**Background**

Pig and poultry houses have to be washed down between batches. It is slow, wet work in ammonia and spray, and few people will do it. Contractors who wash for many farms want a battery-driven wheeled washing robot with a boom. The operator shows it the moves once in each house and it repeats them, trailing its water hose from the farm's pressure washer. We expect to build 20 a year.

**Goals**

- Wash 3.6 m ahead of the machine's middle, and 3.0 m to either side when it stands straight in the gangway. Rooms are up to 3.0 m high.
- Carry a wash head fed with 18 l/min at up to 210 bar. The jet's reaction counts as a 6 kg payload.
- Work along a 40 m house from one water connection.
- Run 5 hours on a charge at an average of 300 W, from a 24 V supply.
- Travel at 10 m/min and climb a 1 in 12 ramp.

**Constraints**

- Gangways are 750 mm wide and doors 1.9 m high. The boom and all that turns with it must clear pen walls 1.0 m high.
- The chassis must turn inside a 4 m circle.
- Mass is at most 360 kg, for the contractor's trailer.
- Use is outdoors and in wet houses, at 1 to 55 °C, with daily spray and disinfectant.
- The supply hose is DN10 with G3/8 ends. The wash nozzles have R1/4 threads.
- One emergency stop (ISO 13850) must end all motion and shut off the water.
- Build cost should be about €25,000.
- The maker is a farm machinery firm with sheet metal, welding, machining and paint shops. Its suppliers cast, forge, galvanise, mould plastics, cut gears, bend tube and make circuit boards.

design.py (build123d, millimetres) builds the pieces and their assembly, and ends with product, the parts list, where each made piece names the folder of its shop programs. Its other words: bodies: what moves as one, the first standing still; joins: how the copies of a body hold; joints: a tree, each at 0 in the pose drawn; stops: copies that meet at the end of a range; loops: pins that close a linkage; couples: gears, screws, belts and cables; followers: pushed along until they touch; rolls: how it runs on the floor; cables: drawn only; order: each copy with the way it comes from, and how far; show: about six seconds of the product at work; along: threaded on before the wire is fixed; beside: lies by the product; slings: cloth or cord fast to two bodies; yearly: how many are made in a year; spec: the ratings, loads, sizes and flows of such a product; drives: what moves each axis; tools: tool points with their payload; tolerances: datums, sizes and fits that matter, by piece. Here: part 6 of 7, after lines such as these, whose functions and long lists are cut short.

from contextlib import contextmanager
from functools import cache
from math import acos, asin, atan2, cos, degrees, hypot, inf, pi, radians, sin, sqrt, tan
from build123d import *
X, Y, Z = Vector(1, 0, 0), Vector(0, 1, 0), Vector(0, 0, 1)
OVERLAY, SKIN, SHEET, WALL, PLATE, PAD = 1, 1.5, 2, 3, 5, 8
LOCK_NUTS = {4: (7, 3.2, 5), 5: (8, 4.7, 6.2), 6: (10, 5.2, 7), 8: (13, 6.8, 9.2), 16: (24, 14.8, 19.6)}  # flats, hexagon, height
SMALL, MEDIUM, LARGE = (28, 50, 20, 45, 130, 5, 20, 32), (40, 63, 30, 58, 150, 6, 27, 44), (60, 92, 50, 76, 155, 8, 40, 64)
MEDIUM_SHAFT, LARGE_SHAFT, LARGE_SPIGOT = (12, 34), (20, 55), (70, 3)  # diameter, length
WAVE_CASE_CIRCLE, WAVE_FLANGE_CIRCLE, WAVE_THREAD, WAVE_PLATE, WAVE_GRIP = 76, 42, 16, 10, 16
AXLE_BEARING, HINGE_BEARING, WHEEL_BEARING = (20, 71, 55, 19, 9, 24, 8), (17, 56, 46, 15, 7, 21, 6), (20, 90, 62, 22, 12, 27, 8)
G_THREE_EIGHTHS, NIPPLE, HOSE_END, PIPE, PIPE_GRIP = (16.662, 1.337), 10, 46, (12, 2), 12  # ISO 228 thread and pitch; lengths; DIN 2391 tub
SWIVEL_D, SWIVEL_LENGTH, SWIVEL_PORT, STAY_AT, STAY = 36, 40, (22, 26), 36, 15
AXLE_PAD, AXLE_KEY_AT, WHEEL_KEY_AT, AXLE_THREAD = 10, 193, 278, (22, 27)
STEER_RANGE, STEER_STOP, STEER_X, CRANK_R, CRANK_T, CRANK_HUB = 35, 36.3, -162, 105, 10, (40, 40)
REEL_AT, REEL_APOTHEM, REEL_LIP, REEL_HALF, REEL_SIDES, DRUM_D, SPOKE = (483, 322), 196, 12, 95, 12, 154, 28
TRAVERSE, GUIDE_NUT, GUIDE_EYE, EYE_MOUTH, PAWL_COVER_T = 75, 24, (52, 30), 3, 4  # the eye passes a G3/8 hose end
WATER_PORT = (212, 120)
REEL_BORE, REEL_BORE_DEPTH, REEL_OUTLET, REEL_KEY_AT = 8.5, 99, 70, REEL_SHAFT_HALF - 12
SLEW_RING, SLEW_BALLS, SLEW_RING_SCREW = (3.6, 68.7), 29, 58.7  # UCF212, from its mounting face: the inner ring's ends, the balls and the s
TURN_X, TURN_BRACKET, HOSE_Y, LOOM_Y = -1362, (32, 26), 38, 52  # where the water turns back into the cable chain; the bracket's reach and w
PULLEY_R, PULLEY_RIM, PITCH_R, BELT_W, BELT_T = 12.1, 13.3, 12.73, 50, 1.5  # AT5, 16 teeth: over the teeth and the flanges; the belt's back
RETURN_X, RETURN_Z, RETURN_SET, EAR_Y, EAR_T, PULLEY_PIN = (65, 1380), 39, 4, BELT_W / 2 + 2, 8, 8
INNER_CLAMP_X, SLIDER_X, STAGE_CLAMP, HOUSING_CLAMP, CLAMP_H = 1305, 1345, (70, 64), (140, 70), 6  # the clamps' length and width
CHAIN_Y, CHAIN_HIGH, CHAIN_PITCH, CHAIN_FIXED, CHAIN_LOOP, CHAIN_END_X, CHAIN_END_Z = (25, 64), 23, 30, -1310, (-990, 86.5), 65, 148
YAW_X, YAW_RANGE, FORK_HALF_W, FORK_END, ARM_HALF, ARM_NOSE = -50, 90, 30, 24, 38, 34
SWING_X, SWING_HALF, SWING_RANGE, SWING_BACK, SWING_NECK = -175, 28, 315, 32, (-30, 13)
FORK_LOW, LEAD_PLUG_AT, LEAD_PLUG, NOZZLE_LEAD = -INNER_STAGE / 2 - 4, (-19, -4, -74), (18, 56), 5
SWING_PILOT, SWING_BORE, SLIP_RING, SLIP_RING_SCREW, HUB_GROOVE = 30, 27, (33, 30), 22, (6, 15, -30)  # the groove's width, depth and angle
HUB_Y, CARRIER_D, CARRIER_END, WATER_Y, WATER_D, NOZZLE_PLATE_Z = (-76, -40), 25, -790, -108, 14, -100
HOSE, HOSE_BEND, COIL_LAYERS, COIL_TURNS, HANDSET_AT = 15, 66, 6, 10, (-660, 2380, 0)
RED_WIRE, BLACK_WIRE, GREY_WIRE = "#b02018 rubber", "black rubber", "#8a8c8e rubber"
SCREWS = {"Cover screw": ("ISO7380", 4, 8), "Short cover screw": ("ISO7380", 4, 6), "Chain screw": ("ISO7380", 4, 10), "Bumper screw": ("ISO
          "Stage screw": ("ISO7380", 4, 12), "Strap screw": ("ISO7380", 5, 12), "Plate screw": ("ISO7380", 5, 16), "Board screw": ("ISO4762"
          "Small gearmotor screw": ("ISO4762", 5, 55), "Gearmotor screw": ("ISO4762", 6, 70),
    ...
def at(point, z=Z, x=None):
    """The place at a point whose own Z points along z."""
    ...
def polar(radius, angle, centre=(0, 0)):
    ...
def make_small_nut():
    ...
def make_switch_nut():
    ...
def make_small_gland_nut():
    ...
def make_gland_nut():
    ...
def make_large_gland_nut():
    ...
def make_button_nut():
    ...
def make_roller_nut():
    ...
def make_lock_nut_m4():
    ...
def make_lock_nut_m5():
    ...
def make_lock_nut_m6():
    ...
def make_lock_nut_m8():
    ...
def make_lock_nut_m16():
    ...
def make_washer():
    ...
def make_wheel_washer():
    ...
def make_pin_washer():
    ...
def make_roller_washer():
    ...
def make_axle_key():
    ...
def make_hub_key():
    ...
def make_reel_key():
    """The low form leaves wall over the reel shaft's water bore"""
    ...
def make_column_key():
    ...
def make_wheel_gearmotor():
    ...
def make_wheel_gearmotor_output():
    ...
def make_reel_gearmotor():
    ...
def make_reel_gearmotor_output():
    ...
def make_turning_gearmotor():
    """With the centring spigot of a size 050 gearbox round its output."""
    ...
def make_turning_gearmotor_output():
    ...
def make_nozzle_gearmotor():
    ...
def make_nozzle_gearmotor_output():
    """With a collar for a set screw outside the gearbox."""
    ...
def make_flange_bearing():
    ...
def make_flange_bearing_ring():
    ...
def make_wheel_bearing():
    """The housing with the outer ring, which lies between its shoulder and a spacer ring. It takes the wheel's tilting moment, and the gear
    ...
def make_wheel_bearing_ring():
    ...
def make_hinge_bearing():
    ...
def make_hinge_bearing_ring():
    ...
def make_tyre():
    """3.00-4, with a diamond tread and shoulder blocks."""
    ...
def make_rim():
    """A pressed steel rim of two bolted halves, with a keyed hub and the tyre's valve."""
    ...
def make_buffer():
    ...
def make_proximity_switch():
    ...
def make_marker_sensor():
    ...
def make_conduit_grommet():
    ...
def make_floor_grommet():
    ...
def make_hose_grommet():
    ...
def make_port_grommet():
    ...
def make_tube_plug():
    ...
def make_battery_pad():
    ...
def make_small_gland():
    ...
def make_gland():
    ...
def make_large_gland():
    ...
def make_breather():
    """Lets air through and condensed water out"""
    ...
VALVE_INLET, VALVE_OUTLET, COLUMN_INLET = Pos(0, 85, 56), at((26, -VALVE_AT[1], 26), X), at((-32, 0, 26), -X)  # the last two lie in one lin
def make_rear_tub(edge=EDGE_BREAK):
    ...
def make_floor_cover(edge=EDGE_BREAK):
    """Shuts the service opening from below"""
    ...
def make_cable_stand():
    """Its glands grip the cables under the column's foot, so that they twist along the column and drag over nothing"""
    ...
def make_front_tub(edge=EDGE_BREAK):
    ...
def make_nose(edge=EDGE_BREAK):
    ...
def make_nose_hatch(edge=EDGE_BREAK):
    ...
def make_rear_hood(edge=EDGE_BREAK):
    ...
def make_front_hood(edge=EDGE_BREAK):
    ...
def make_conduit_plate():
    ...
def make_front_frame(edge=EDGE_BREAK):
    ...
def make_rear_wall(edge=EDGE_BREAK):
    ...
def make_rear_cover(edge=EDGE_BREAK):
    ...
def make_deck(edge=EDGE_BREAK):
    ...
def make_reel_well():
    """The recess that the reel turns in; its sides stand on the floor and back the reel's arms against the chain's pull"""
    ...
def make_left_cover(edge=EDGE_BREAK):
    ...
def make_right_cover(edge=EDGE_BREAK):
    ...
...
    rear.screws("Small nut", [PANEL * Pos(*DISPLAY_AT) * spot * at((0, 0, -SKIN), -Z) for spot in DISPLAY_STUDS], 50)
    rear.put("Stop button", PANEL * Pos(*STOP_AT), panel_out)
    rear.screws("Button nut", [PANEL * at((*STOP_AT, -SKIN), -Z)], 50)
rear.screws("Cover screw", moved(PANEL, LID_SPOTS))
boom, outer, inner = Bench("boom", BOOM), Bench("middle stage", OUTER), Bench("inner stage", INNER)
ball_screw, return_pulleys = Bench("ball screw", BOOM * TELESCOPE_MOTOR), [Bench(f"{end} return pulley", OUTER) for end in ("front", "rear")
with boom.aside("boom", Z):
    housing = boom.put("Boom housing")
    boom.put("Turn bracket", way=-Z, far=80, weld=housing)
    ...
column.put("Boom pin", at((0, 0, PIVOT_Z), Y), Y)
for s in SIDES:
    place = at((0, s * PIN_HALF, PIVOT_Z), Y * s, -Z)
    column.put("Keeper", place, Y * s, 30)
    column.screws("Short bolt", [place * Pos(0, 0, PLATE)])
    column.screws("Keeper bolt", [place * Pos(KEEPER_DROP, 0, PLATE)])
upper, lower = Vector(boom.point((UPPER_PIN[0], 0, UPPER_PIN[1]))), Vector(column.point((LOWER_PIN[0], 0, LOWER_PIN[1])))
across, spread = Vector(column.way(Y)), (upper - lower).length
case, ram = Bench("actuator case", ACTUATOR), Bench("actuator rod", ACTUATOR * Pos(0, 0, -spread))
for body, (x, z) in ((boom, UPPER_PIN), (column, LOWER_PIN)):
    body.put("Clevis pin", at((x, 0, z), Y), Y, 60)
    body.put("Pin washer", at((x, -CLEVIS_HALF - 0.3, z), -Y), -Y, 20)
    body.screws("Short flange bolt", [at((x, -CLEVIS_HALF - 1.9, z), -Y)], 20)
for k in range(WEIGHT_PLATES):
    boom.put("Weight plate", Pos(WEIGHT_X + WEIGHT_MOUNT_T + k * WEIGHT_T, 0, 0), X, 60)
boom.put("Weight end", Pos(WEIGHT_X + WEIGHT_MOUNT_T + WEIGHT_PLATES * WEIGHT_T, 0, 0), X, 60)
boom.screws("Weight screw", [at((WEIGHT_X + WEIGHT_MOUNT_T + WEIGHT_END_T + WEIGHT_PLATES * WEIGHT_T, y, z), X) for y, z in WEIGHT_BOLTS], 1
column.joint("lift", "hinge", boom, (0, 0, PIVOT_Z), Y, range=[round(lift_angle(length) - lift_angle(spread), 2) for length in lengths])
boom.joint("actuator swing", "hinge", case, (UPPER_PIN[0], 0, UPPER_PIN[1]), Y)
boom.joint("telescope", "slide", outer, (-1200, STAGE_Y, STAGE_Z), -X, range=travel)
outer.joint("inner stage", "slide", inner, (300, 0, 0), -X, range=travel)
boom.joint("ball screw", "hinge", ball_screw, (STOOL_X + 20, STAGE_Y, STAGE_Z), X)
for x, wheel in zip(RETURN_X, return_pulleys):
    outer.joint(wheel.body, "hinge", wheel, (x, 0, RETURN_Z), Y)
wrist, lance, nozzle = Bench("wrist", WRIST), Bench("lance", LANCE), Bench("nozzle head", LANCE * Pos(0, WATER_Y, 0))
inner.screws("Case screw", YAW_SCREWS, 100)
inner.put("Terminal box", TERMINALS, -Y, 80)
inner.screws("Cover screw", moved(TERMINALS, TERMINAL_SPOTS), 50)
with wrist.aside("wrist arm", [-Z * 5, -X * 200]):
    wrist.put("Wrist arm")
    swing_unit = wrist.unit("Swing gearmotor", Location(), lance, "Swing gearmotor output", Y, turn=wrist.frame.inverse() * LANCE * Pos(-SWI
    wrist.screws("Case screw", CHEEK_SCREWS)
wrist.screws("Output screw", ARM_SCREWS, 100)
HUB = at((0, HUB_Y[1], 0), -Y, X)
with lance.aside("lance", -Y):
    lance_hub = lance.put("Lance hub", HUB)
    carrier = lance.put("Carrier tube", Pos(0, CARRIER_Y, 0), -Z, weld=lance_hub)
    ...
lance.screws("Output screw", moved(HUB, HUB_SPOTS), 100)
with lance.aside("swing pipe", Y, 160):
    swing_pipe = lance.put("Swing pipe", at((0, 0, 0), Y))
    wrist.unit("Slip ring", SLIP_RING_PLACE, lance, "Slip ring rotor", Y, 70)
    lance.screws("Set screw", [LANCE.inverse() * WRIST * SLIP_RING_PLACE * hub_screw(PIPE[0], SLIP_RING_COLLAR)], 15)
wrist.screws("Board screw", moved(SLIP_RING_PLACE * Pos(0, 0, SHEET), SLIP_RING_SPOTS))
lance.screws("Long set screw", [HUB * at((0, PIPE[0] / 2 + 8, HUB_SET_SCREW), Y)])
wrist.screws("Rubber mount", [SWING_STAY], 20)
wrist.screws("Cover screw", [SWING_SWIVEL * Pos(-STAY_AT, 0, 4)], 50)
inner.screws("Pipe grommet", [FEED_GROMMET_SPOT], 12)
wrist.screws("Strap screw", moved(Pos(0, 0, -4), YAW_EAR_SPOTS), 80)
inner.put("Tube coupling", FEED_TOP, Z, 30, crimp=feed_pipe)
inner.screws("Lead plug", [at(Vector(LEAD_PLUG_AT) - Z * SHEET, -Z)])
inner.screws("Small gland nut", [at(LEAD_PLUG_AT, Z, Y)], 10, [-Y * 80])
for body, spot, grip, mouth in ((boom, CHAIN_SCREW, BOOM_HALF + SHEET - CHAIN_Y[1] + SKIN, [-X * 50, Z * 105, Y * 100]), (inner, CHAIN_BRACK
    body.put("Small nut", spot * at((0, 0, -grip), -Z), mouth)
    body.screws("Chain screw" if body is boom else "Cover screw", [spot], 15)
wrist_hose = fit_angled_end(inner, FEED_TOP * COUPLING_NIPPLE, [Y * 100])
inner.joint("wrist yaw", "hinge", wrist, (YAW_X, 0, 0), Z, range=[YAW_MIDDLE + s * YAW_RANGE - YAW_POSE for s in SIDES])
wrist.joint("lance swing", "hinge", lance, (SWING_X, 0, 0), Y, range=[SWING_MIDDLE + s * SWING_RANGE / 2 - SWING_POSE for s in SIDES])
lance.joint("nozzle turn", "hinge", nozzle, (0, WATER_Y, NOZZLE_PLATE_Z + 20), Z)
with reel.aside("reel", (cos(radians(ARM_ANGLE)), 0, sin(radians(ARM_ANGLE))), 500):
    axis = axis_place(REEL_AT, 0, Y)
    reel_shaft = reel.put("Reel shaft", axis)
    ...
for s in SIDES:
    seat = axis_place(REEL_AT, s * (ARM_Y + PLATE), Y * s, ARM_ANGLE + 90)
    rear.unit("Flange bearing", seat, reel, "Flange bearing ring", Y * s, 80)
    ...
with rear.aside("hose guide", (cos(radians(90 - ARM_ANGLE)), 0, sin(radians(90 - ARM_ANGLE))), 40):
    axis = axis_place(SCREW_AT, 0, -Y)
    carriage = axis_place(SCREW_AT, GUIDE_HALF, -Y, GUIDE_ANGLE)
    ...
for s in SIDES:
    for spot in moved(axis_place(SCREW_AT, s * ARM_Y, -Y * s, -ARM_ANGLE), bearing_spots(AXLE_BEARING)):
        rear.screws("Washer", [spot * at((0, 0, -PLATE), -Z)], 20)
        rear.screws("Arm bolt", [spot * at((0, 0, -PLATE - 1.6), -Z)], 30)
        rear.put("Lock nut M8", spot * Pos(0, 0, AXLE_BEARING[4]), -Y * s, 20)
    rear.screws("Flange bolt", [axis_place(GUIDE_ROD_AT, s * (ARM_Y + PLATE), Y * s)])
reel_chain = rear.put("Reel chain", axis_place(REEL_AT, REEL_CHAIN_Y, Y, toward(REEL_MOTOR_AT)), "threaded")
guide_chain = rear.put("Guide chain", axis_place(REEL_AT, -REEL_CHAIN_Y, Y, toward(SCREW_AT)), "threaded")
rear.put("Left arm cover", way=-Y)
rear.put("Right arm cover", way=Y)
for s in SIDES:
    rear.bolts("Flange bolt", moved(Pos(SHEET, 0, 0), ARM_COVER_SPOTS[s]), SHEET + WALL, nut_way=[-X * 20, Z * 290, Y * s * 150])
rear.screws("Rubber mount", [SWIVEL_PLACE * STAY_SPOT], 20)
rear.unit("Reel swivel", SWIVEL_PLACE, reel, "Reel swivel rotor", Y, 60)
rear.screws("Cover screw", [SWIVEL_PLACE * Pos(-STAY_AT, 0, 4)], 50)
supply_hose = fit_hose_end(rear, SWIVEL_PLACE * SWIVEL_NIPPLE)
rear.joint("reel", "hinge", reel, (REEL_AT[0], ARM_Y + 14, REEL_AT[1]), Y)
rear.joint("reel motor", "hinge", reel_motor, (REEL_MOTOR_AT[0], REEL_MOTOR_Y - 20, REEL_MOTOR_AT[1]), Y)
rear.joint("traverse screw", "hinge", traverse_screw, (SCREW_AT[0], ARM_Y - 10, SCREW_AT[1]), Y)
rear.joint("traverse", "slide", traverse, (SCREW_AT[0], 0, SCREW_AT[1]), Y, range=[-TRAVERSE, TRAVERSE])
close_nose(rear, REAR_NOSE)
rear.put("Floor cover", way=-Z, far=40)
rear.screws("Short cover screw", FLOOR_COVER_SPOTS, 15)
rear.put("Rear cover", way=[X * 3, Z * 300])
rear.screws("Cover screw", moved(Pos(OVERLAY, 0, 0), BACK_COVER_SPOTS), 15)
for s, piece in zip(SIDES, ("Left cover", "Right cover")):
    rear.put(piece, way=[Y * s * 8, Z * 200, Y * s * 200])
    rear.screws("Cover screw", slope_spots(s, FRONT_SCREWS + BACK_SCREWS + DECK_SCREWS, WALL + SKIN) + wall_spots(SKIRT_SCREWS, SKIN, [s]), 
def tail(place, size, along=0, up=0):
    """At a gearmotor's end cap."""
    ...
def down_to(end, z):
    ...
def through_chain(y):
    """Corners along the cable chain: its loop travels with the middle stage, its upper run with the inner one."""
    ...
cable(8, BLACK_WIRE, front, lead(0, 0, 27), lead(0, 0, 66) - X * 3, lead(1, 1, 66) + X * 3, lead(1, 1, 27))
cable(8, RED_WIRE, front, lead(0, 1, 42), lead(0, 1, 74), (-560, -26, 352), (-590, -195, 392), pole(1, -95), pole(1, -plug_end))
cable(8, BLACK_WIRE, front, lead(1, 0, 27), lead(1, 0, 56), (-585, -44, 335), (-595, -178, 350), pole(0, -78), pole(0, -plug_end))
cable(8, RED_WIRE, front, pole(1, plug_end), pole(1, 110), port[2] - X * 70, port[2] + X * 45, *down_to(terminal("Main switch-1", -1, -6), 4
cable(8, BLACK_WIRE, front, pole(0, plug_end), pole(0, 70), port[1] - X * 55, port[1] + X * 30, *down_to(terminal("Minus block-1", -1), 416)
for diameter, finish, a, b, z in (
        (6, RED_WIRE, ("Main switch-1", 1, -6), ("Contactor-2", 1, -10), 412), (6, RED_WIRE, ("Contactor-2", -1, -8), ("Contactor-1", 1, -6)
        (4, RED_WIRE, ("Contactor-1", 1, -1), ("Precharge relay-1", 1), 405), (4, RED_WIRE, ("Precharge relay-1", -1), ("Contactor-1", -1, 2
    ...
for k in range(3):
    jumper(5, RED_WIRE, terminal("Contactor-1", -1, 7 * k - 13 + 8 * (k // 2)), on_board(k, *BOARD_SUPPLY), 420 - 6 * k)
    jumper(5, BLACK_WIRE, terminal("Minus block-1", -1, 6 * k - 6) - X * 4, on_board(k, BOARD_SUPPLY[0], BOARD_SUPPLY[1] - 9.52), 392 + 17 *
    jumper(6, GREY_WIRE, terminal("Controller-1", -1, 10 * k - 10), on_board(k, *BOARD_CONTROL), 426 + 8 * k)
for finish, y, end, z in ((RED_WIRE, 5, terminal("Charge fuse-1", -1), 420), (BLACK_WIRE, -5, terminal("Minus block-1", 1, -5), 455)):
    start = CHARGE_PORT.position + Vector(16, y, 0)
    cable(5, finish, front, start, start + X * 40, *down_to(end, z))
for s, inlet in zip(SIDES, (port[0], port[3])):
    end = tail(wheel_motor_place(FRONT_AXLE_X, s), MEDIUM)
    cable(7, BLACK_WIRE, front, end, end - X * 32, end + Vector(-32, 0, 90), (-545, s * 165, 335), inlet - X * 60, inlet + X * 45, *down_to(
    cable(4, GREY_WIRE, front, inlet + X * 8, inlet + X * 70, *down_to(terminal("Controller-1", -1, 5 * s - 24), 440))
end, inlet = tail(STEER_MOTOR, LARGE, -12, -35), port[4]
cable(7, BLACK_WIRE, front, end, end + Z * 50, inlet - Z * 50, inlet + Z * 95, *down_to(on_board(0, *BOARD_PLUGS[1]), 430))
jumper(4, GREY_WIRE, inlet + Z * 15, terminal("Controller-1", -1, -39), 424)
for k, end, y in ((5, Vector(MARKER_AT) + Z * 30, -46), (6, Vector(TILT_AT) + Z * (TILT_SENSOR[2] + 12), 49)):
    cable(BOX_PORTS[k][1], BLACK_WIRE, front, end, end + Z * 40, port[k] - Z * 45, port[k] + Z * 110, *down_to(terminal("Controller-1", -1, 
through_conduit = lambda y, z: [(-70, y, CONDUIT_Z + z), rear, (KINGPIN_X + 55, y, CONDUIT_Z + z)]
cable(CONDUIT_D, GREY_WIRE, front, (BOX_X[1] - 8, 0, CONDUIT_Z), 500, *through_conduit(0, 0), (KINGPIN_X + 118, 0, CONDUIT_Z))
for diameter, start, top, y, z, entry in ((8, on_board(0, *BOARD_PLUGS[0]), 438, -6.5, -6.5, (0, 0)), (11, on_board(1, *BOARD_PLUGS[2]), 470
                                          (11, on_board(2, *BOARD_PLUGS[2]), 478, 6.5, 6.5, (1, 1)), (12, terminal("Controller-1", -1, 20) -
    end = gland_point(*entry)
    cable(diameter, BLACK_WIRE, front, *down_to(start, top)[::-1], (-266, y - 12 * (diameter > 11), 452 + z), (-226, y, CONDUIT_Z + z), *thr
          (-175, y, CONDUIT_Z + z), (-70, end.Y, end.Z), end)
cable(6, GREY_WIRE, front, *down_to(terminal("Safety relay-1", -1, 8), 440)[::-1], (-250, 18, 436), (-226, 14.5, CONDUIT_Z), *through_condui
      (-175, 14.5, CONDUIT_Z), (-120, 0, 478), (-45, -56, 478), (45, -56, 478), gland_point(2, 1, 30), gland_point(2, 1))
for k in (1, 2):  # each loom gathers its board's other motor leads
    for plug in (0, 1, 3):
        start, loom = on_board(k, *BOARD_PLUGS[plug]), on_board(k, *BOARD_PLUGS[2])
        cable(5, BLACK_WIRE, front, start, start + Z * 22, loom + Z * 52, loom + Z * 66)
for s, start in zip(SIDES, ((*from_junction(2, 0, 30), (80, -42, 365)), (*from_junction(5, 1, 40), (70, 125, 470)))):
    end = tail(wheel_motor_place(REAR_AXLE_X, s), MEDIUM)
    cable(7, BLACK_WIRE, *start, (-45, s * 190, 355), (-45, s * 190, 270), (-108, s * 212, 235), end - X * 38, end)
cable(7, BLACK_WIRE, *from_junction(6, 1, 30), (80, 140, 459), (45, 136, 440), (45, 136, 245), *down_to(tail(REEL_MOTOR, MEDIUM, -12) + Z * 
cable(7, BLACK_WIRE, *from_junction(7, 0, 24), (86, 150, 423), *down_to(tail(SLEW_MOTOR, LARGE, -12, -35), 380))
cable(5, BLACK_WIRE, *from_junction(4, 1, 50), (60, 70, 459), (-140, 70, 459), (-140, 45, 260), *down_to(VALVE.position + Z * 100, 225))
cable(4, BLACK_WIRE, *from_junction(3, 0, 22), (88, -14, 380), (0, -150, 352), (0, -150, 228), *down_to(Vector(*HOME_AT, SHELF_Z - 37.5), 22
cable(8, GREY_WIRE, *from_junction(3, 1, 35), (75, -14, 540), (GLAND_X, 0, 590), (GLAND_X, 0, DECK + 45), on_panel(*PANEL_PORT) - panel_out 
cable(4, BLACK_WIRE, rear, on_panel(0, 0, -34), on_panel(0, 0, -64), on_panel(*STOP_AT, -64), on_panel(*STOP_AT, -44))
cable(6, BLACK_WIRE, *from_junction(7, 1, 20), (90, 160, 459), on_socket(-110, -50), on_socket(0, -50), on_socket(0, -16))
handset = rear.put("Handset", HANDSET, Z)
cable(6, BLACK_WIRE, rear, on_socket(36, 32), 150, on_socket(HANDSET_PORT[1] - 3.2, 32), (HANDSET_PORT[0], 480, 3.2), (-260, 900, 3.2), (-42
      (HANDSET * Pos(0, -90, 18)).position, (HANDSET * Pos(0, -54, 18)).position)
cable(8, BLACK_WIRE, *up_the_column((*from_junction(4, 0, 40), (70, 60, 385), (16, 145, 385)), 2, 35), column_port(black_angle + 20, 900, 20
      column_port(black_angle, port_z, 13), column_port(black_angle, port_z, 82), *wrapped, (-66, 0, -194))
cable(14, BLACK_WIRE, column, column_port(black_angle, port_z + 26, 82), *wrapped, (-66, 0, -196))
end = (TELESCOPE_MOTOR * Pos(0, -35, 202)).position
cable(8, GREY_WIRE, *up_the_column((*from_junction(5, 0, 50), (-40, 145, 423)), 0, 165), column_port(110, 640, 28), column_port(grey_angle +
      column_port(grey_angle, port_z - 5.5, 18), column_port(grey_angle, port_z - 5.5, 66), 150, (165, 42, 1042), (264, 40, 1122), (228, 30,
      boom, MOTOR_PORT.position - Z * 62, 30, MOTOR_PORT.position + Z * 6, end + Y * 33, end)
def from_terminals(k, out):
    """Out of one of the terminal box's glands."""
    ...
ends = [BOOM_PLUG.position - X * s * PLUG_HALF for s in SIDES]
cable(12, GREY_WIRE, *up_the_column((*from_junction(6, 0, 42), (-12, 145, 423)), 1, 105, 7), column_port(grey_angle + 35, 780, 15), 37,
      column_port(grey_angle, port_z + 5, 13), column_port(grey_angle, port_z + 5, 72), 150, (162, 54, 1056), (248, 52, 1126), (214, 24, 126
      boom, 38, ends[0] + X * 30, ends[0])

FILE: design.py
cable(12, GREY_WIRE, boom, ends[1], 38, (10, 4, 26), (-200, 28, 29), (-1215, 28, 29), (-1280, 58, -19), (-1416, 56, -19), (-1416, 53, 55.5), 500, (-1316, 54.5, 55.5), (-1298, LOOM_Y, 55.5),
      *through_chain(LOOM_Y)[2:-2], (CHAIN_END_X, 77.5, 45), (15, 82, 45), (80, 104, -175), (220, 104, -175), (220, 104, 97), *from_terminals(0, 100)[::-1])
cable(5, BLACK_WIRE, boom, ends[0] + Y * 5, ends[0] + Vector(20, 12, 0), (128, 30, -95))  # a service lead on the CAN pair, and its capped plug
cable(20, "#1f5a80 plastic", boom, (128, 30, -95), (128, 30, -150))
end = tail(YAW_MOTOR * YAW_BOX, SMALL)
cable(5, BLACK_WIRE, inner, *from_terminals(1, 42), end + X * 22, end)
cable(7, BLACK_WIRE, inner, *from_terminals(2, 32), (YAW_X, 12, 158), wrist, *down_to(Vector(SWING_CAN) + Vector(104, 0, 19.5), 158))  # over the yaw axis

# The nozzle motor's lead stays on the wrist's side of the lance: by its plug and a loop under the yaw axis to the slip ring, then through the swing gear and the hub
plug, end = Vector(LEAD_PLUG_AT), (SLIP_RING_PLACE * Pos(SLIP_RING_LEAD)).position
cable(NOZZLE_LEAD, BLACK_WIRE, inner, *from_terminals(3, 18), (-19, -56, 70), (-10, -50, 25), (-10, -20, -36), *down_to(plug + Z * 8, -54))
cable(NOZZLE_LEAD, BLACK_WIRE, inner, 45, *down_to(plug - Z * (SHEET + LEAD_PLUG[1]), -180)[::-1], wrist, (-100, 30, -180), end + X * 40, end)
width, depth, angle = HUB_GROOVE
in_hub = lambda radius, z: (HUB * Pos(*polar(radius, angle), z)).position
cable(NOZZLE_LEAD, BLACK_WIRE, lance, 15, in_hub(9, HUB_Y[1] - SWING_BACK - SLIP_RING_COLLAR + 5), in_hub(9, depth - 3), in_hub(50, depth - 3), (70, -112, -50), (110, -128, -32),
      *down_to(tail(NOZZLE_MOTOR, SMALL, -12) + Z * 19.5, -32))

# Water: the hose on the reel, then swivel, valve, column swivel, riser, duct, bulkhead elbow, cable chain, yaw swivel, swing swivel and lance.
# The hoses are SAE 100R17, DN10, for 210 bar, and nowhere bent tighter than HOSE_BEND; they are drawn as cables, without their bore
on_reel = axis_place(REEL_AT, 0, Y)
coil = lambda radius, angle, z: (on_reel * Pos(*polar(radius, angle), z)).position
turns = [(drum_hose * Pos(0, 0, 45)).position, coil(148, 262, REEL_OUTLET)]
for k in range(COIL_LAYERS * COIL_TURNS * 5 - 1):
    layer, along = divmod(k / 5, COIL_TURNS)
    z = (-1) ** layer * TRAVERSE * (1 - 2 * along / COIL_TURNS)
    hump = (130, 0, 130, 165, 165)[k % 5] * (z > REEL_OUTLET - 25)  # where the hose rides over its own ferrule
    turns.append(coil(max(hump, (DRUM_D / 2 + HOSE / 2 + 2.5 + 13 * layer) / cos(radians(36))), 330 + 72 * k, z))
free_end = on_reel * Rot(0, 0, 285) * at((172, HOSE_END / 2, TRAVERSE), -Y)
reel.put("Hose end", free_end, Z, 100)
cable(HOSE, BLACK_WIRE, reel, drum_hose.position, 500, *turns, (free_end * Pos(0, 0, 140)).position, (free_end * Pos(0, 0, HOSE_END - 26)).position)
cable(HOSE, BLACK_WIRE, rear, supply_hose.position, 110, (REEL_AT[0], *WATER_PORT), (300, *WATER_PORT), (200, 190, 198), (90, 185, 198), (-60, 176, 250), 70, *down_to(valve_hose.position, 262))
low, high = Vector(152, -20, -64), Vector(105, -20, 29)
cable(20, "stainless steel", boom, low + (high - low) * 0.36, low + (high - low) * 0.62)  # a sleeve on the hose, where it passes the cheeks' edge
cable(HOSE, BLACK_WIRE, column, riser_hose.position, 200, (riser_hose * Pos(0, 0, 42)).position, (385, -12, 1098), (372, -16, 1272),
      boom, HOSE_BEND, low, high, 200, (-100, -20, 29), (-1222, 15, 29), duct_hose.position + X * 32, duct_hose.position)
cable(HOSE, BLACK_WIRE, boom, chain_hose.position, 500, *through_chain(HOSE_Y)[2:-2], wrist_hose.position)

# The steel cords of the toothed belt, from clamp to pulley
cord_z = RETURN_Z - PULLEY_R - BELT_T / 2
cable(0.8, "steel", outer, (RETURN_X[1], 0, cord_z), inner, (INNER_CLAMP_X, 0, cord_z))
cable(0.8, "steel", inner, (INNER_CLAMP_X, 0, cord_z), outer, (RETURN_X[0] + 20, 0, cord_z), return_pulleys[0], (RETURN_X[0], 0, cord_z))


if __name__ == "__main__":
    assembly = Compound(children=[
        *[place * make_rear_tub() for place in PLACES["Rear tub"]],  # Rear tub
        *[place * make_axle_pad() for place in PLACES["Axle pad"]],  # Axle pad
        *[place * make_axle_rib() for place in PLACES["Axle rib"]],  # Axle rib
        *[place * make_shelf_ledge() for place in PLACES["Shelf ledge"]],  # Shelf ledge
        *[place * make_nose() for place in PLACES["Nose"]],  # Nose
        *[place * make_rear_wall() for place in PLACES["Rear wall"]],  # Rear wall
        *[place * make_reel_well() for place in PLACES["Reel well"]],  # Reel well
        *[place * make_reel_arm() for place in PLACES["Reel arm"]],  # Reel arm
        *[place * make_front_frame() for place in PLACES["Front frame"]],  # Front frame
        *[place * make_deck() for place in PLACES["Deck"]],  # Deck
        *[place * make_rear_hood() for place in PLACES["Rear hood"]],  # Rear hood
        *[place * make_hinge_hub() for place in PLACES["Hinge hub"]],  # Hinge hub
        *[place * make_tiller() for place in PLACES["Tiller"]],  # Tiller
        *[place * make_tongue_lug() for place in PLACES["Tongue lug"]],  # Tongue lug
        *[place * make_tongue_channel() for place in PLACES["Tongue channel"]],  # Tongue channel
        *[place * make_panel_box() for place in PLACES["Panel box"]],  # Panel box
        *[place * make_panel_rim() for place in PLACES["Panel rim"]],  # Panel rim
        *[place * make_panel_foot() for place in PLACES["Panel foot"]],  # Panel foot
        *[place * make_steering_buffer() for place in PLACES["Steering buffer"]],  # Steering buffer
        *[place * make_front_tub() for place in PLACES["Front tub"]],  # Front tub
        *[place * make_steering_pad() for place in PLACES["Steering pad"]],  # Steering pad
        *[place * make_yoke_channel() for place in PLACES["Yoke channel"]],  # Yoke channel
        *[place * make_yoke_lug() for place in PLACES["Yoke lug"]],  # Yoke lug
        *[place * make_box_bearer() for place in PLACES["Box bearer"]],  # Box bearer
        *[place * make_front_rail() for place in PLACES["Front rail"]],  # Front rail
        *[place * make_front_hoop() for place in PLACES["Front hoop"]],  # Front hoop
        *[place * make_front_gusset() for place in PLACES["Front gusset"]],  # Front gusset
        *[place * make_front_hood() for place in PLACES["Front hood"]],  # Front hood
        *[place * make_turning_gearmotor() for place in PLACES["Turning gearmotor"]],  # Turning gearmotor
        *[place * make_turning_gearmotor_output() for place in PLACES["Turning gearmotor output"]],  # Turning gearmotor output
        *[place * make_large_gearmotor_screw() for place in PLACES["Large gearmotor screw"]],  # Large gearmotor screw
        *[place * make_crank_hub() for place in PLACES["Crank hub"]],  # Crank hub
        *[place * make_steering_crank() for place in PLACES["Steering crank"]],  # Steering crank
        *[place * make_set_screw() for place in PLACES["Set screw"]],  # Set screw
        *[place * make_marker_sensor() for place in PLACES["Marker sensor"]],  # Marker sensor
        *[place * make_switch_nut() for place in PLACES["Switch nut"]],  # Switch nut
        *[place * make_tilt_sensor() for place in PLACES["Tilt sensor"]],  # Tilt sensor
        *[place * make_plate_screw() for place in PLACES["Plate screw"]],  # Plate screw
        *[place * make_lock_nut_m5() for place in PLACES["Lock nut M5"]],  # Lock nut M5
        *[place * make_front_skin() for place in PLACES["Front skin"]],  # Front skin
        *[place * make_cover_screw() for place in PLACES["Cover screw"]],  # Cover screw
        *[place * make_guide_arc() for place in PLACES["Guide arc"]],  # Guide arc
        *[place * make_guide_lug() for place in PLACES["Guide lug"]],  # Guide lug
        *[place * make_buffer() for place in PLACES["Buffer"]],  # Buffer
        *[place * make_wheel_gearmotor() for place in PLACES["Wheel gearmotor"]],  # Wheel gearmotor
        *[place * make_wheel_gearmotor_output() for place in PLACES["Wheel gearmotor output"]],  # Wheel gearmotor output
        *[place * make_gearmotor_screw() for place in PLACES["Gearmotor screw"]],  # Gearmotor screw
        *[place * make_stub_axle() for place in PLACES["Stub axle"]],  # Stub axle
        *[place * make_axle_key() for place in PLACES["Axle key"]],  # Axle key
        *[place * make_wheel_bearing() for place in PLACES["Wheel bearing"]],  # Wheel bearing
        *[place * make_wheel_bearing_ring() for place in PLACES["Wheel bearing ring"]],  # Wheel bearing ring
        *[place * make_bearing_bolt() for place in PLACES["Bearing bolt"]],  # Bearing bolt
        *[place * make_hub_key() for place in PLACES["Hub key"]],  # Hub key
        *[place * make_rim() for place in PLACES["Rim"]],  # Rim
        *[place * make_tyre() for place in PLACES["Tyre"]],  # Tyre
        *[place * make_wheel_washer() for place in PLACES["Wheel washer"]],  # Wheel washer
        *[place * make_wheel_bolt_with_thread_lock() for place in PLACES["Wheel bolt with thread lock"]],  # Wheel bolt with thread lock
        *[place * make_battery_stop() for place in PLACES["Battery stop"]],  # Battery stop
        *[place * make_ballast_plate() for place in PLACES["Ballast plate"]],  # Ballast plate
        *[place * make_battery() for place in PLACES["Battery"]],  # Battery
        *[place * make_battery_terminal() for place in PLACES["Battery terminal"]],  # Battery terminal
        *[place * make_battery_strap() for place in PLACES["Battery strap"]],  # Battery strap
        *[place * make_battery_pad() for place in PLACES["Battery pad"]],  # Battery pad
        *[place * make_strap_screw() for place in PLACES["Strap screw"]],  # Strap screw
        *[place * make_fuse_holder() for place in PLACES["Fuse holder"]],  # Fuse holder
        *[place * make_rivet_nut() for place in PLACES["Rivet nut"]],  # Rivet nut
        *[place * make_battery_plug() for place in PLACES["Battery plug"]],  # Battery plug
        *[place * make_plug_screw() for place in PLACES["Plug screw"]],  # Plug screw
        *[place * make_electrics_box() for place in PLACES["Electrics box"]],  # Electrics box
        *[place * make_gland() for place in PLACES["Gland"]],  # Gland
        *[place * make_gland_nut() for place in PLACES["Gland nut"]],  # Gland nut
        *[place * make_small_gland() for place in PLACES["Small gland"]],  # Small gland
        *[place * make_small_gland_nut() for place in PLACES["Small gland nut"]],  # Small gland nut
        *[place * make_breather() for place in PLACES["Breather"]],  # Breather
        *[place * make_conduit_grommet() for place in PLACES["Conduit grommet"]],  # Conduit grommet
        *[place * make_standoff() for place in PLACES["Standoff"]],  # Standoff
        *[place * make_drive_board() for place in PLACES["Drive board"]],  # Drive board
        *[place * make_board_screw() for place in PLACES["Board screw"]],  # Board screw
        *[place * make_charge_socket() for place in PLACES["Charge socket"]],  # Charge socket
        *[place * make_button_nut() for place in PLACES["Button nut"]],  # Button nut
        *[place * make_din_rail() for place in PLACES["DIN rail"]],  # DIN rail
        *[place * make_small_nut() for place in PLACES["Small nut"]],  # Small nut
        *[place * make_minus_block() for place in PLACES["Minus block"]],  # Minus block
        *[place * make_controller() for place in PLACES["Controller"]],  # Controller
        *[place * make_logic_fuse() for place in PLACES["Logic fuse"]],  # Logic fuse
        *[place * make_safety_relay() for place in PLACES["Safety relay"]],  # Safety relay
        *[place * make_precharge_relay() for place in PLACES["Precharge relay"]],  # Precharge relay
        *[place * make_delay_relay() for place in PLACES["Delay relay"]],  # Delay relay
        *[place * make_contactor() for place in PLACES["Contactor"]],  # Contactor
        *[place * make_main_switch() for place in PLACES["Main switch"]],  # Main switch
        *[place * make_charge_fuse() for place in PLACES["Charge fuse"]],  # Charge fuse
        *[place * make_rim_seal() for place in PLACES["Rim seal"]],  # Rim seal
        *[place * make_slope_seal() for place in PLACES["Slope seal"]],  # Slope seal
        *[place * make_peak_seal() for place in PLACES["Peak seal"]],  # Peak seal
        *[place * make_conduit_plate() for place in PLACES["Conduit plate"]],  # Conduit plate
        *[place * make_kingpin() for place in PLACES["Kingpin"]],  # Kingpin
        *[place * make_hinge_spacer() for place in PLACES["Hinge spacer"]],  # Hinge spacer
        *[place * make_hinge_bearing() for place in PLACES["Hinge bearing"]],  # Hinge bearing
        *[place * make_hinge_bearing_ring() for place in PLACES["Hinge bearing ring"]],  # Hinge bearing ring
        *[place * make_flange_bolt() for place in PLACES["Flange bolt"]],  # Flange bolt
        *[place * make_roller_washer() for place in PLACES["Roller washer"]],  # Roller washer
        *[place * make_roller_stud() for place in PLACES["Roller stud"]],  # Roller stud
        *[place * make_steering_roller() for place in PLACES["Steering roller"]],  # Steering roller
        *[place * make_roller_nut() for place in PLACES["Roller nut"]],  # Roller nut
        *[place * make_nose_hatch() for place in PLACES["Nose hatch"]],  # Nose hatch
        *[place * make_hose_grommet() for place in PLACES["Hose grommet"]],  # Hose grommet
        *[place * make_handset_socket() for place in PLACES["Handset socket"]],  # Handset socket
        *[place * make_handset_plug() for place in PLACES["Handset plug"]],  # Handset plug

        *[place * make_water_valve() for place in PLACES["Water valve"]],  # Water valve
        *[place * make_tube_coupling() for place in PLACES["Tube coupling"]],  # Tube coupling
        *[place * make_valve_pipe() for place in PLACES["Valve pipe"]],  # Valve pipe
        *[place * make_hose_end() for place in PLACES["Hose end"]],  # Hose end
        *[place * make_reel_motor_bracket() for place in PLACES["Reel motor bracket"]],  # Reel motor bracket
        *[place * make_reel_gearmotor() for place in PLACES["Reel gearmotor"]],  # Reel gearmotor
        *[place * make_reel_gearmotor_output() for place in PLACES["Reel gearmotor output"]],  # Reel gearmotor output
        *[place * make_motor_sprocket() for place in PLACES["Motor sprocket"]],  # Motor sprocket
        *[place * make_washer() for place in PLACES["Washer"]],  # Washer
        *[place * make_keeper_bolt() for place in PLACES["Keeper bolt"]],  # Keeper bolt
        *[place * make_cable_stand() for place in PLACES["Cable stand"]],  # Cable stand
        *[place * make_large_gland() for place in PLACES["Large gland"]],  # Large gland
        *[place * make_large_gland_nut() for place in PLACES["Large gland nut"]],  # Large gland nut
        *[place * make_column_swivel() for place in PLACES["Column swivel"]],  # Column swivel
        *[place * make_column_swivel_rotor() for place in PLACES["Column swivel rotor"]],  # Column swivel rotor
        *[place * make_slew_shelf() for place in PLACES["Slew shelf"]],  # Slew shelf
        *[place * make_slew_bearing() for place in PLACES["Slew bearing"]],  # Slew bearing
        *[place * make_slew_bearing_ring() for place in PLACES["Slew bearing ring"]],  # Slew bearing ring
        *[place * make_slew_bearing_bolt() for place in PLACES["Slew bearing bolt"]],  # Slew bearing bolt
        *[place * make_lock_nut_m16() for place in PLACES["Lock nut M16"]],  # Lock nut M16
        *[place * make_slew_dowel() for place in PLACES["Slew dowel"]],  # Slew dowel
        *[place * make_slew_pinion() for place in PLACES["Slew pinion"]],  # Slew pinion
        *[place * make_proximity_switch() for place in PLACES["Proximity switch"]],  # Proximity switch
        *[place * make_stop_screw() for place in PLACES["Stop screw"]],  # Stop screw
        *[place * make_short_bolt() for place in PLACES["Short bolt"]],  # Short bolt
        *[place * make_gear_spacer() for place in PLACES["Gear spacer"]],  # Gear spacer
        *[place * make_stop_ring() for place in PLACES["Stop ring"]],  # Stop ring
        *[place * make_slew_gear() for place in PLACES["Slew gear"]],  # Slew gear
        *[place * make_collar() for place in PLACES["Collar"]],  # Collar
        *[place * make_collar_bolt() for place in PLACES["Collar bolt"]],  # Collar bolt
        *[place * make_lock_nut_m8() for place in PLACES["Lock nut M8"]],  # Lock nut M8
        *[place * make_junction_box() for place in PLACES["Junction box"]],  # Junction box
        *[place * make_column_tube() for place in PLACES["Column tube"]],  # Column tube
        *[place * make_riser() for place in PLACES["Riser"]],  # Riser
        *[place * make_column_foot() for place in PLACES["Column foot"]],  # Column foot
        *[place * make_saddle() for place in PLACES["Saddle"]],  # Saddle
        *[place * make_saddle_gusset() for place in PLACES["Saddle gusset"]],  # Saddle gusset
        *[place * make_pivot_lug() for place in PLACES["Pivot lug"]],  # Pivot lug
        *[place * make_column_lug() for place in PLACES["Column lug"]],  # Column lug
        *[place * make_column_key() for place in PLACES["Column key"]],  # Column key
        *[place * make_foot_bush() for place in PLACES["Foot bush"]],  # Foot bush
        *[place * make_port_grommet() for place in PLACES["Port grommet"]],  # Port grommet
        *[place * make_panel_seal() for place in PLACES["Panel seal"]],  # Panel seal
        *[place * make_panel_lid() for place in PLACES["Panel lid"]],  # Panel lid
        *[place * make_display() for place in PLACES["Display"]],  # Display
        *[place * make_stop_button() for place in PLACES["Stop button"]],  # Stop button
        *[place * make_boom_housing() for place in PLACES["Boom housing"]],  # Boom housing
        *[place * make_turn_bracket() for place in PLACES["Turn bracket"]],  # Turn bracket
        *[place * make_motor_stool() for place in PLACES["Motor stool"]],  # Motor stool
        *[place * make_divider() for place in PLACES["Divider"]],  # Divider
        *[place * make_bridge() for place in PLACES["Bridge"]],  # Bridge
        *[place * make_boom_end() for place in PLACES["Boom end"]],  # Boom end
        *[place * make_chain_rail() for place in PLACES["Chain rail"]],  # Chain rail
        *[place * make_duct() for place in PLACES["Duct"]],  # Duct
        *[place * make_boom_lug() for place in PLACES["Boom lug"]],  # Boom lug
        *[place * make_cheek() for place in PLACES["Cheek"]],  # Cheek
        *[place * make_pivot_boss() for place in PLACES["Pivot boss"]],  # Pivot boss
        *[place * make_tail_tube() for place in PLACES["Tail tube"]],  # Tail tube
        *[place * make_tail_gusset() for place in PLACES["Tail gusset"]],  # Tail gusset
        *[place * make_weight_mount() for place in PLACES["Weight mount"]],  # Weight mount
        *[place * make_pivot_bush() for place in PLACES["Pivot bush"]],  # Pivot bush
        *[place * make_bulkhead_elbow() for place in PLACES["Bulkhead elbow"]],  # Bulkhead elbow
        *[place * make_bulkhead_nut() for place in PLACES["Bulkhead nut"]],  # Bulkhead nut
        *[place * make_angled_hose_end() for place in PLACES["Angled hose end"]],  # Angled hose end
        *[place * make_pad_shim() for place in PLACES["Pad shim"]],  # Pad shim
        *[place * make_strip_shim() for place in PLACES["Strip shim"]],  # Strip shim
        *[place * make_wear_pad() for place in PLACES["Wear pad"]],  # Wear pad
        *[place * make_insert_m5() for place in PLACES["Insert M5"]],  # Insert M5
        *[place * make_wear_strip() for place in PLACES["Wear strip"]],  # Wear strip
        *[place * make_insert_m8() for place in PLACES["Insert M8"]],  # Insert M8
        *[place * make_strip_bolt() for place in PLACES["Strip bolt"]],  # Strip bolt
        *[place * make_strip_screw() for place in PLACES["Strip screw"]],  # Strip screw
        *[place * make_low_screw() for place in PLACES["Low screw"]],  # Low screw
        *[place * make_plastic_screw() for place in PLACES["Plastic screw"]],  # Plastic screw
        *[place * make_rail_shim() for place in PLACES["Rail shim"]],  # Rail shim
        *[place * make_slide_rail() for place in PLACES["Slide rail"]],  # Slide rail
        *[place * make_upper_rail() for place in PLACES["Upper rail"]],  # Upper rail
        *[place * make_sunk_screw() for place in PLACES["Sunk screw"]],  # Sunk screw
        *[place * make_floor_grommet() for place in PLACES["Floor grommet"]],  # Floor grommet
        *[place * make_telescope_gearmotor() for place in PLACES["Telescope gearmotor"]],  # Telescope gearmotor
        *[place * make_telescope_gearmotor_output() for place in PLACES["Telescope gearmotor output"]],  # Telescope gearmotor output
        *[place * make_flange_screw() for place in PLACES["Flange screw"]],  # Flange screw
        *[place * make_middle_stage() for place in PLACES["Middle stage"]],  # Middle stage
        *[place * make_tail_plate() for place in PLACES["Tail plate"]],  # Tail plate
        *[place * make_pulley_ear() for place in PLACES["Pulley ear"]],  # Pulley ear
        *[place * make_inner_stage() for place in PLACES["Inner stage"]],  # Inner stage
        *[place * make_wrist_fork() for place in PLACES["Wrist fork"]],  # Wrist fork
        *[place * make_yaw_bracket() for place in PLACES["Yaw bracket"]],  # Yaw bracket
        *[place * make_chain_bracket() for place in PLACES["Chain bracket"]],  # Chain bracket
        *[place * make_terminal_plate() for place in PLACES["Terminal plate"]],  # Terminal plate
        *[place * make_wrist_stay() for place in PLACES["Wrist stay"]],  # Wrist stay
        *[place * make_mouth_liner() for place in PLACES["Mouth liner"]],  # Mouth liner
        *[place * make_stage_strip() for place in PLACES["Stage strip"]],  # Stage strip
        *[place * make_clamp_bar() for place in PLACES["Clamp bar"]],  # Clamp bar
        *[place * make_stage_clamp() for place in PLACES["Stage clamp"]],  # Stage clamp
        *[place * make_clamp_screw() for place in PLACES["Clamp screw"]],  # Clamp screw
        *[place * make_lock_nut_m4() for place in PLACES["Lock nut M4"]],  # Lock nut M4
        *[place * make_tail_slider() for place in PLACES["Tail slider"]],  # Tail slider
        *[place * make_stage_screw() for place in PLACES["Stage screw"]],  # Stage screw
        *[place * make_return_pulley() for place in PLACES["Return pulley"]],  # Return pulley
        *[place * make_pulley_pin() for place in PLACES["Pulley pin"]],  # Pulley pin
        *[place * make_tension_screw() for place in PLACES["Tension screw"]],  # Tension screw
        *[place * make_stage_bumper() for place in PLACES["Stage bumper"]],  # Stage bumper
        *[place * make_bumper_screw() for place in PLACES["Bumper screw"]],  # Bumper screw
        *[place * make_ball_screw() for place in PLACES["Ball screw"]],  # Ball screw
        *[place * make_ball_nut() for place in PLACES["Ball nut"]],  # Ball nut
        *[place * make_end_stop() for place in PLACES["End stop"]],  # End stop
        *[place * make_coupling_pin() for place in PLACES["Coupling pin"]],  # Coupling pin
        *[place * make_return_belt() for place in PLACES["Return belt"]],  # Return belt
        *[place * make_housing_clamp() for place in PLACES["Housing clamp"]],  # Housing clamp
        *[place * make_belt_screw() for place in PLACES["Belt screw"]],  # Belt screw
        *[place * make_mouth_rail() for place in PLACES["Mouth rail"]],  # Mouth rail
        *[place * make_rail_screw() for place in PLACES["Rail screw"]],  # Rail screw
        *[place * make_cable_plug() for place in PLACES["Cable plug"]],  # Cable plug
        *[place * make_chain_screw() for place in PLACES["Chain screw"]],  # Chain screw
        *[place * make_boom_cover() for place in PLACES["Boom cover"]],  # Boom cover
        *[place * make_motor_cover() for place in PLACES["Motor cover"]],  # Motor cover
        *[place * make_short_cover_screw() for place in PLACES["Short cover screw"]],  # Short cover screw
        *[place * make_boom_pin() for place in PLACES["Boom pin"]],  # Boom pin
        *[place * make_keeper() for place in PLACES["Keeper"]],  # Keeper
        *[place * make_lift_actuator() for place in PLACES["Lift actuator"]],  # Lift actuator
        *[place * make_lift_actuator_rod() for place in PLACES["Lift actuator rod"]],  # Lift actuator rod
        *[place * make_actuator_cover() for place in PLACES["Actuator cover"]],  # Actuator cover
        *[place * make_clevis_pin() for place in PLACES["Clevis pin"]],  # Clevis pin
        *[place * make_pin_washer() for place in PLACES["Pin washer"]],  # Pin washer
        *[place * make_short_flange_bolt() for place in PLACES["Short flange bolt"]],  # Short flange bolt
        *[place * make_weight_plate() for place in PLACES["Weight plate"]],  # Weight plate
        *[place * make_weight_end() for place in PLACES["Weight end"]],  # Weight end
        *[place * make_weight_screw() for place in PLACES["Weight screw"]],  # Weight screw
        *[place * make_wrist_gearmotor() for place in PLACES["Wrist gearmotor"]],  # Wrist gearmotor
        *[place * make_wrist_gearmotor_output() for place in PLACES["Wrist gearmotor output"]],  # Wrist gearmotor output
        *[place * make_case_screw() for place in PLACES["Case screw"]],  # Case screw
        *[place * make_terminal_box() for place in PLACES["Terminal box"]],  # Terminal box
        *[place * make_wrist_arm() for place in PLACES["Wrist arm"]],  # Wrist arm
        *[place * make_swing_gearmotor() for place in PLACES["Swing gearmotor"]],  # Swing gearmotor
        *[place * make_swing_gearmotor_output() for place in PLACES["Swing gearmotor output"]],  # Swing gearmotor output
        *[place * make_output_screw() for place in PLACES["Output screw"]],  # Output screw
        *[place * make_lance_hub() for place in PLACES["Lance hub"]],  # Lance hub
        *[place * make_carrier_tube() for place in PLACES["Carrier tube"]],  # Carrier tube
        *[place * make_nozzle_motor_plate() for place in PLACES["Nozzle motor plate"]],  # Nozzle motor plate
        *[place * make_lance_guide() for place in PLACES["Lance guide"]],  # Lance guide
        *[place * make_long_set_screw() for place in PLACES["Long set screw"]],  # Long set screw

        *[place * make_tube_plug() for place in PLACES["Tube plug"]],  # Tube plug
        *[place * make_nozzle_gearmotor() for place in PLACES["Nozzle gearmotor"]],  # Nozzle gearmotor
        *[place * make_nozzle_gearmotor_output() for place in PLACES["Nozzle gearmotor output"]],  # Nozzle gearmotor output
        *[place * make_small_gearmotor_screw() for place in PLACES["Small gearmotor screw"]],  # Small gearmotor screw
        *[place * make_drive_tube() for place in PLACES["Drive tube"]],  # Drive tube
        *[place * make_tube_union() for place in PLACES["Tube union"]],  # Tube union
        *[place * make_water_tube() for place in PLACES["Water tube"]],  # Water tube
        *[place * make_nozzle_stem() for place in PLACES["Nozzle stem"]],  # Nozzle stem
        *[place * make_manifold() for place in PLACES["Manifold"]],  # Manifold
        *[place * make_guard_strut() for place in PLACES["Guard strut"]],  # Guard strut
        *[place * make_guard_ring() for place in PLACES["Guard ring"]],  # Guard ring
        *[place * make_nozzle() for place in PLACES["Nozzle"]],  # Nozzle
        *[place * make_lance_swivel() for place in PLACES["Lance swivel"]],  # Lance swivel
        *[place * make_lance_swivel_rotor() for place in PLACES["Lance swivel rotor"]],  # Lance swivel rotor
        *[place * make_swing_pipe() for place in PLACES["Swing pipe"]],  # Swing pipe
        *[place * make_slip_ring() for place in PLACES["Slip ring"]],  # Slip ring
        *[place * make_slip_ring_rotor() for place in PLACES["Slip ring rotor"]],  # Slip ring rotor
        *[place * make_rubber_mount() for place in PLACES["Rubber mount"]],  # Rubber mount
        *[place * make_swing_swivel() for place in PLACES["Swing swivel"]],  # Swing swivel
        *[place * make_swing_swivel_rotor() for place in PLACES["Swing swivel rotor"]],  # Swing swivel rotor
        *[place * make_pipe_grommet() for place in PLACES["Pipe grommet"]],  # Pipe grommet
        *[place * make_yaw_swivel() for place in PLACES["Yaw swivel"]],  # Yaw swivel
        *[place * make_yaw_swivel_rotor() for place in PLACES["Yaw swivel rotor"]],  # Yaw swivel rotor
        *[place * make_wrist_pipe() for place in PLACES["Wrist pipe"]],  # Wrist pipe
        *[place * make_feed_pipe() for place in PLACES["Feed pipe"]],  # Feed pipe
        *[place * make_lead_plug() for place in PLACES["Lead plug"]],  # Lead plug
        *[place * make_cable_chain() for place in PLACES["Cable chain"]],  # Cable chain
        *[place * make_reel_shaft() for place in PLACES["Reel shaft"]],  # Reel shaft
        *[place * make_reel_flange() for place in PLACES["Reel flange"]],  # Reel flange
        *[place * make_reel_drum() for place in PLACES["Reel drum"]],  # Reel drum
        *[place * make_hose_elbow() for place in PLACES["Hose elbow"]],  # Hose elbow
        *[place * make_flange_bearing() for place in PLACES["Flange bearing"]],  # Flange bearing
        *[place * make_flange_bearing_ring() for place in PLACES["Flange bearing ring"]],  # Flange bearing ring
        *[place * make_arm_bolt() for place in PLACES["Arm bolt"]],  # Arm bolt
        *[place * make_reel_key() for place in PLACES["Reel key"]],  # Reel key
        *[place * make_reel_sprocket() for place in PLACES["Reel sprocket"]],  # Reel sprocket
        *[place * make_reversing_screw() for place in PLACES["Reversing screw"]],  # Reversing screw
        *[place * make_reversing_nut() for place in PLACES["Reversing nut"]],  # Reversing nut
        *[place * make_hose_guide() for place in PLACES["Hose guide"]],  # Hose guide
        *[place * make_pawl_cover() for place in PLACES["Pawl cover"]],  # Pawl cover
        *[place * make_pawl_bolt() for place in PLACES["Pawl bolt"]],  # Pawl bolt
        *[place * make_guide_rod() for place in PLACES["Guide rod"]],  # Guide rod
        *[place * make_reel_chain() for place in PLACES["Reel chain"]],  # Reel chain
        *[place * make_guide_chain() for place in PLACES["Guide chain"]],  # Guide chain
        *[place * make_left_arm_cover() for place in PLACES["Left arm cover"]],  # Left arm cover
        *[place * make_right_arm_cover() for place in PLACES["Right arm cover"]],  # Right arm cover
        *[place * make_lock_nut_m6() for place in PLACES["Lock nut M6"]],  # Lock nut M6
        *[place * make_reel_swivel() for place in PLACES["Reel swivel"]],  # Reel swivel
        *[place * make_reel_swivel_rotor() for place in PLACES["Reel swivel rotor"]],  # Reel swivel rotor
        *[place * make_floor_cover() for place in PLACES["Floor cover"]],  # Floor cover
        *[place * make_rear_cover() for place in PLACES["Rear cover"]],  # Rear cover
        *[place * make_left_cover() for place in PLACES["Left cover"]],  # Left cover
        *[place * make_right_cover() for place in PLACES["Right cover"]],  # Right cover
        *[place * make_handset() for place in PLACES["Handset"]],  # Handset
    ])

STAINLESS = {"material": "stainless steel 304", "finish": "stainless steel"}


def made(name, material="stainless steel 304", finish="stainless steel", **more):
    return {name: {"folder": name.lower().replace(" ", "_"), "material": material, "finish": finish, **more}}


def bought(name, what, material, finish, grams, *threads):
    return {name: {"bought": what, "material": material, "finish": finish, "grams": grams, **({"threads": list(threads)} if threads else {})}}


def pair(fixed, moving, what, material, finish, grams, threads=((), ())):
    """A bought unit that moves."""
    return bought(fixed, what, material, finish, grams[0], *threads[0]) | bought(moving, what, "stainless steel 304", "stainless steel", grams[1], *threads[1])


def thread(male, d, start, end, pitch=None):
    return {"male": male, "d": d, "pitch": pitch or {3: 0.5, 4: 0.7, 5: 0.8, 6: 1, 8: 1.25, 10: 1.5, 12: 1.75, 16: 2}[d], "from": numbers(start), "to": numbers(end)}


def tapped(spot, d, depth):
    return thread(False, d, spot.position, (spot * Pos(0, 0, -depth)).position)


def nipple_thread(place):
    return thread(True, G_THREE_EIGHTHS[0], place.position, (place * Pos(0, 0, NIPPLE + 2)).position, G_THREE_EIGHTHS[1])


def port_thread(place):
    return thread(False, G_THREE_EIGHTHS[0], place.position, (place * Pos(0, 0, -NIPPLE - 4)).position, G_THREE_EIGHTHS[1])


def hub_thread(bore, outside, z):
    return thread(False, 5, (-outside / 2, 0, z), (-bore / 2, 0, z))


def ring_thread(size):
    return thread(False, 5, (0, size[0] / 2 + 4.5, size[5] - 4), (0, size[0] / 2, size[5] - 4))


STEEL, GREY, BLACK, RUBBER = "stainless steel 304", "#8d9094 paint", "black plastic", "black rubber"
HOSE_NUT = thread(False, G_THREE_EIGHTHS[0], (0, 0, 2), (0, 0, NIPPLE + 2), G_THREE_EIGHTHS[1])
WHEEL = "wheel with pneumatic block-tread tyre 3.00-4 on a steel rim, keyed bore 20"
PIECES = {
    **{name: {"bought": f"{standard} {'' if standard == 'TAPPING' else 'M'}{d}x{length}", **STAINLESS} for name, (standard, d, length) in SCREWS.items()},
    **bought("Weight screw", "countersunk socket screw M16 x 140, A4", STEEL, "stainless steel", 235, thread(True, 16, (0, 0, -90), (0, 0, -140))),
    **bought("Slew bearing bolt", "countersunk socket screw M16 x 50, A4", STEEL, "stainless steel", 92, thread(True, 16, (0, 0, -12), (0, 0, -50))),
    **{f"Lock nut M{d}": {"bought": f"ISO10511 M{d}", **STAINLESS} for d in LOCK_NUTS},
    "Small nut": {"bought": "ISO4032 M4", **STAINLESS}, "Washer": {"bought": "ISO7089 M8", **STAINLESS}, "Standoff": {"bought": "STANDOFF M3x10", **STAINLESS},
    "Coupling pin": {"bought": "ISO2338 6x30", **STAINLESS}, "Slew dowel": {"bought": "ISO2338 8x24", **STAINLESS}, "Roller washer": {"bought": "ISO7089 M10", **STAINLESS},
    **bought("Wheel washer", "shaft end washer 8.4 x 30 x 4", STEEL, "stainless steel", 20),
    **bought("Pin washer", "DIN 9021 washer 6.4 x 18", STEEL, "stainless steel", 3),
    **bought("Axle key", "DIN 6885 key A 5 x 5 x 32", STEEL, "stainless steel", 6),
    **bought("Hub key", "DIN 6885 key A 6 x 6 x 20", STEEL, "stainless steel", 5),
    **bought("Reel key", "DIN 6885-3 low key A 6 x 4 x 20", STEEL, "stainless steel", 3.5),
    **bought("Column key", "DIN 6885 key A 18 x 11 x 40", STEEL, "stainless steel", 56),
    **pair("Wheel gearmotor", "Wheel gearmotor output", "worm gear motor 24 V 60 W, 200:1, 20 N m at the hollow output, encoder, holding brake, EMC filter, IP66", "aluminium A380", GREY, (2200, 300)),
    **pair("Reel gearmotor", "Reel gearmotor output", "worm gear motor 24 V 120 W, 100:1, encoder, slip clutch, EMC filter, IP66", "aluminium A380", GREY, (2200, 300)),
    **pair("Telescope gearmotor", "Telescope gearmotor output", "planetary gear motor 24 V 250 W, 6.7:1, 4 kN thrust bearings, multi-turn absolute encoder, holding brake, EMC filter, IP66", "aluminium A380", GREY, (3100, 300),
           ([tapped(spot, 6, 13) for spot in TELESCOPE_SPOTS], ())),
    **pair("Ball screw", "Ball nut", "stainless rolled ball screw 20 x 10, 736 long, ends machined, with flanged nut and wipers", STEEL, "stainless steel", (1600, 360),
           ([thread(False, 8, (0, 0, SCREW_TIP), (0, 0, SCREW_TIP + AXLE_THREAD[0]))], ())),
    **pair("Turning gearmotor", "Turning gearmotor output", "worm gear motor 24 V 150 W, 240:1, self-locking, multi-turn absolute encoder, EMC filter, IP66", "aluminium A380", GREY, (4700, 800)),
    **pair("Wrist gearmotor", "Wrist gearmotor output", "gear motor 24 V 60 W, worm 7.5:1 and size 25 strain wave gear 100:1, cross-roller output flange, absolute encoder, holding brake, EMC filter, IP66",
           "aluminium A380", "#6c7076 paint", (2100, 500), ([tapped(spot, 6, 12) for spot in YAW_CASE_SPOTS], [tapped(spot, 8, WAVE_THREAD) for spot in OUTPUT_SPOTS])),
    **pair("Nozzle gearmotor", "Nozzle gearmotor output", "planetary and worm gear motor 24 V 30 W, 200:1, hollow shaft, absolute encoder, EMC filter, IP66", "aluminium A380", "#6c7076 paint", (950, 130), ((), [hub_thread(14, 26, -6)])),
    **pair("Swing gearmotor", "Swing gearmotor output", "gear motor 24 V 100 W, bevel and hypoid stages 7:1 and hollow size 25 strain wave gear 100:1, cross-roller output flange, absolute encoder, holding brake, EMC filter, IP66",
           "aluminium A380", "#6c7076 paint", (2800, 480), ([tapped(SWING_STAY, 4, 8), *(tapped(SLIP_RING_PLACE * spot, 3, 8) for spot in SLIP_RING_SPOTS),
                                                     *(tapped(SWING_MOTOR * spot, 6, 12) for spot in SWING_CASE_SPOTS)], [tapped(spot, 8, WAVE_THREAD) for spot in OUTPUT_SPOTS])),
    **pair("Lift actuator", "Lift actuator rod", "linear actuator 24 V 190 W, 4 kN, stroke 300, self-locking screw, bronze-bushed eyes, Hall encoder, limit switches, IP66", "aluminium 6063-T6", "aluminium", (3600, 900),
           ([thread(False, 4, (spot * Pos(0, 0, -1)).position, (spot * Pos(0, 0, -11)).position) for spot in ACTUATOR_SCREWS], ())),
    **pair("Flange bearing", "Flange bearing ring", "sealed two-bolt flange ball bearing, bore 20 (size 004)", STEEL, "dark grey paint", (130, 50), ((), [ring_thread(AXLE_BEARING)])),
    **pair("Wheel bearing", "Wheel bearing ring", "sealed double-row angular contact ball bearing 3204 (20 x 47 x 20.6) in a rigid two-bolt flange, boss 62, holes 90 apart", STEEL, "dark grey paint", (470, 85)),
    **pair("Hinge bearing", "Hinge bearing ring", "sealed two-bolt flange ball bearing, bore 17 (size 003)", STEEL, "stainless steel", (85, 35), ((), [ring_thread(HINGE_BEARING)])),
    **pair("Slew bearing", "Slew bearing ring", "sealed four-bolt flange ball bearing UCF212, bore 60, with two blind dowel holes 8 H7", STEEL, "stainless steel", (3200, 800), ((), [thread(False, 5, (37, 0, SLEW_RING_SCREW), (30, 0, SLEW_RING_SCREW))])),
    **pair("Reel swivel", "Reel swivel rotor", "high-pressure angle swivel 275 bar with torque ear, M10 stem with sealing ring to G3/8", STEEL, "stainless steel", (280, 80),
           ([nipple_thread(SWIVEL_NIPPLE)], [thread(True, 10, (0, 0, SWIVEL_SHOULDER), (0, 0, SWIVEL_SHOULDER - 10))])),
    **pair("Swing swivel", "Swing swivel rotor", "high-pressure angle swivel 275 bar with torque ear, for 12 mm tube", STEEL, "stainless steel", (280, 60)),
    **pair("Yaw swivel", "Yaw swivel rotor", "high-pressure double-angle swivel 275 bar with flange, for 12 mm tube", STEEL, "stainless steel", (310, 130)),
    **pair("Slip ring", "Slip ring rotor", "through-bore slip ring 12 x 33, six circuits of 5 A, IP65", "aluminium 6061-T6", "dark grey anodised aluminium", (45, 25), ((), [hub_thread(PIPE[0], 24, SLIP_RING_COLLAR)])),
    **bought("Lead plug", "M12 panel socket and plug, six poles, 5 A, IP67", "PA6-GF30", BLACK, 25, thread(True, 12, (0, 0, 0), (0, 0, -8), 1.5)),
    **bought("Pipe grommet", "rubber grommet 12 x 17 x 2", "rubber EPDM", RUBBER, 1.2),
    **bought("Rubber mount", "rubber mount 15 x 15 with M4 stud and M4 socket", "rubber EPDM", RUBBER, 7, thread(True, 4, (0, 0, 0), (0, 0, -6)), thread(False, 4, (0, 0, STAY), (0, 0, STAY - 6))),
    **pair("Column swivel", "Column swivel rotor", "high-pressure angle swivel 275 bar, foot mounted, G3/8 to 12 mm tube", STEEL, "stainless steel", (310, 70), ([port_thread(COLUMN_INLET)], ())),
    **pair("Lance swivel", "Lance swivel rotor", "high-pressure angle swivel 275 bar, 12 mm tube to 14 mm tube", STEEL, "stainless steel", (260, 80)),
    **pair("Reversing screw", "Reversing nut", "self-reversing lead screw 20 x 15 with follower nut", STEEL, "stainless steel", (620, 90)),
    **bought("Pivot bush", "flanged plain bearing 20 x 23 x 21.5", "acetal (POM)", "dark grey plastic", 4),
    **bought("Tyre", WHEEL, "rubber NR", "#232323 rubber", 900),
    **bought("Rim", WHEEL, "steel DC01", "zinc steel", 800),
    **bought("Buffer", "rubber buffer 34 x 26 with M6 stud", "rubber EPDM", RUBBER, 35, thread(True, 6, (0, 0, 0), (0, 0, -5))),
    **bought("End stop", "rubber buffer ring 19.5 x 32 x 9", "rubber NBR", RUBBER, 6),
    **bought("Crank hub", "weld-on hub 40 x 40, keyed bore 20", STEEL, "stainless steel", 290, hub_thread(LARGE_SHAFT[0], CRANK_HUB[0], -CRANK_HUB[1] / 2)),

    **pair("Roller stud", "Steering roller", "sealed stainless cam follower KR 26, stud M10 x 1", STEEL, "stainless steel", (26, 34), ([thread(True, 10, (0, 0, -11), (0, 0, -23), 1)], ())),
    **bought("Roller nut", "hexagon nut ISO 8673 M10 x 1", STEEL, "stainless steel", 10, thread(False, 10, (0, 0, 0), (0, 0, 8.4), 1)),
    **bought("Steering buffer", "round rubber buffer 26 x 15, to be bonded", "rubber EPDM", RUBBER, 9),
    **bought("Reel sprocket", "sprocket 06B, 20 teeth, keyed bore 20", STEEL, "stainless steel", 240, hub_thread(20, 44, 12)),
    **bought("Motor sprocket", "sprocket 06B, 13 teeth, keyed bore 12", STEEL, "stainless steel", 90, hub_thread(12, 28, 12)),
    **bought("Reel chain", "roller chain 06B-1, nickel-plated steel, 82 links", "steel C45", "nickel", 320),
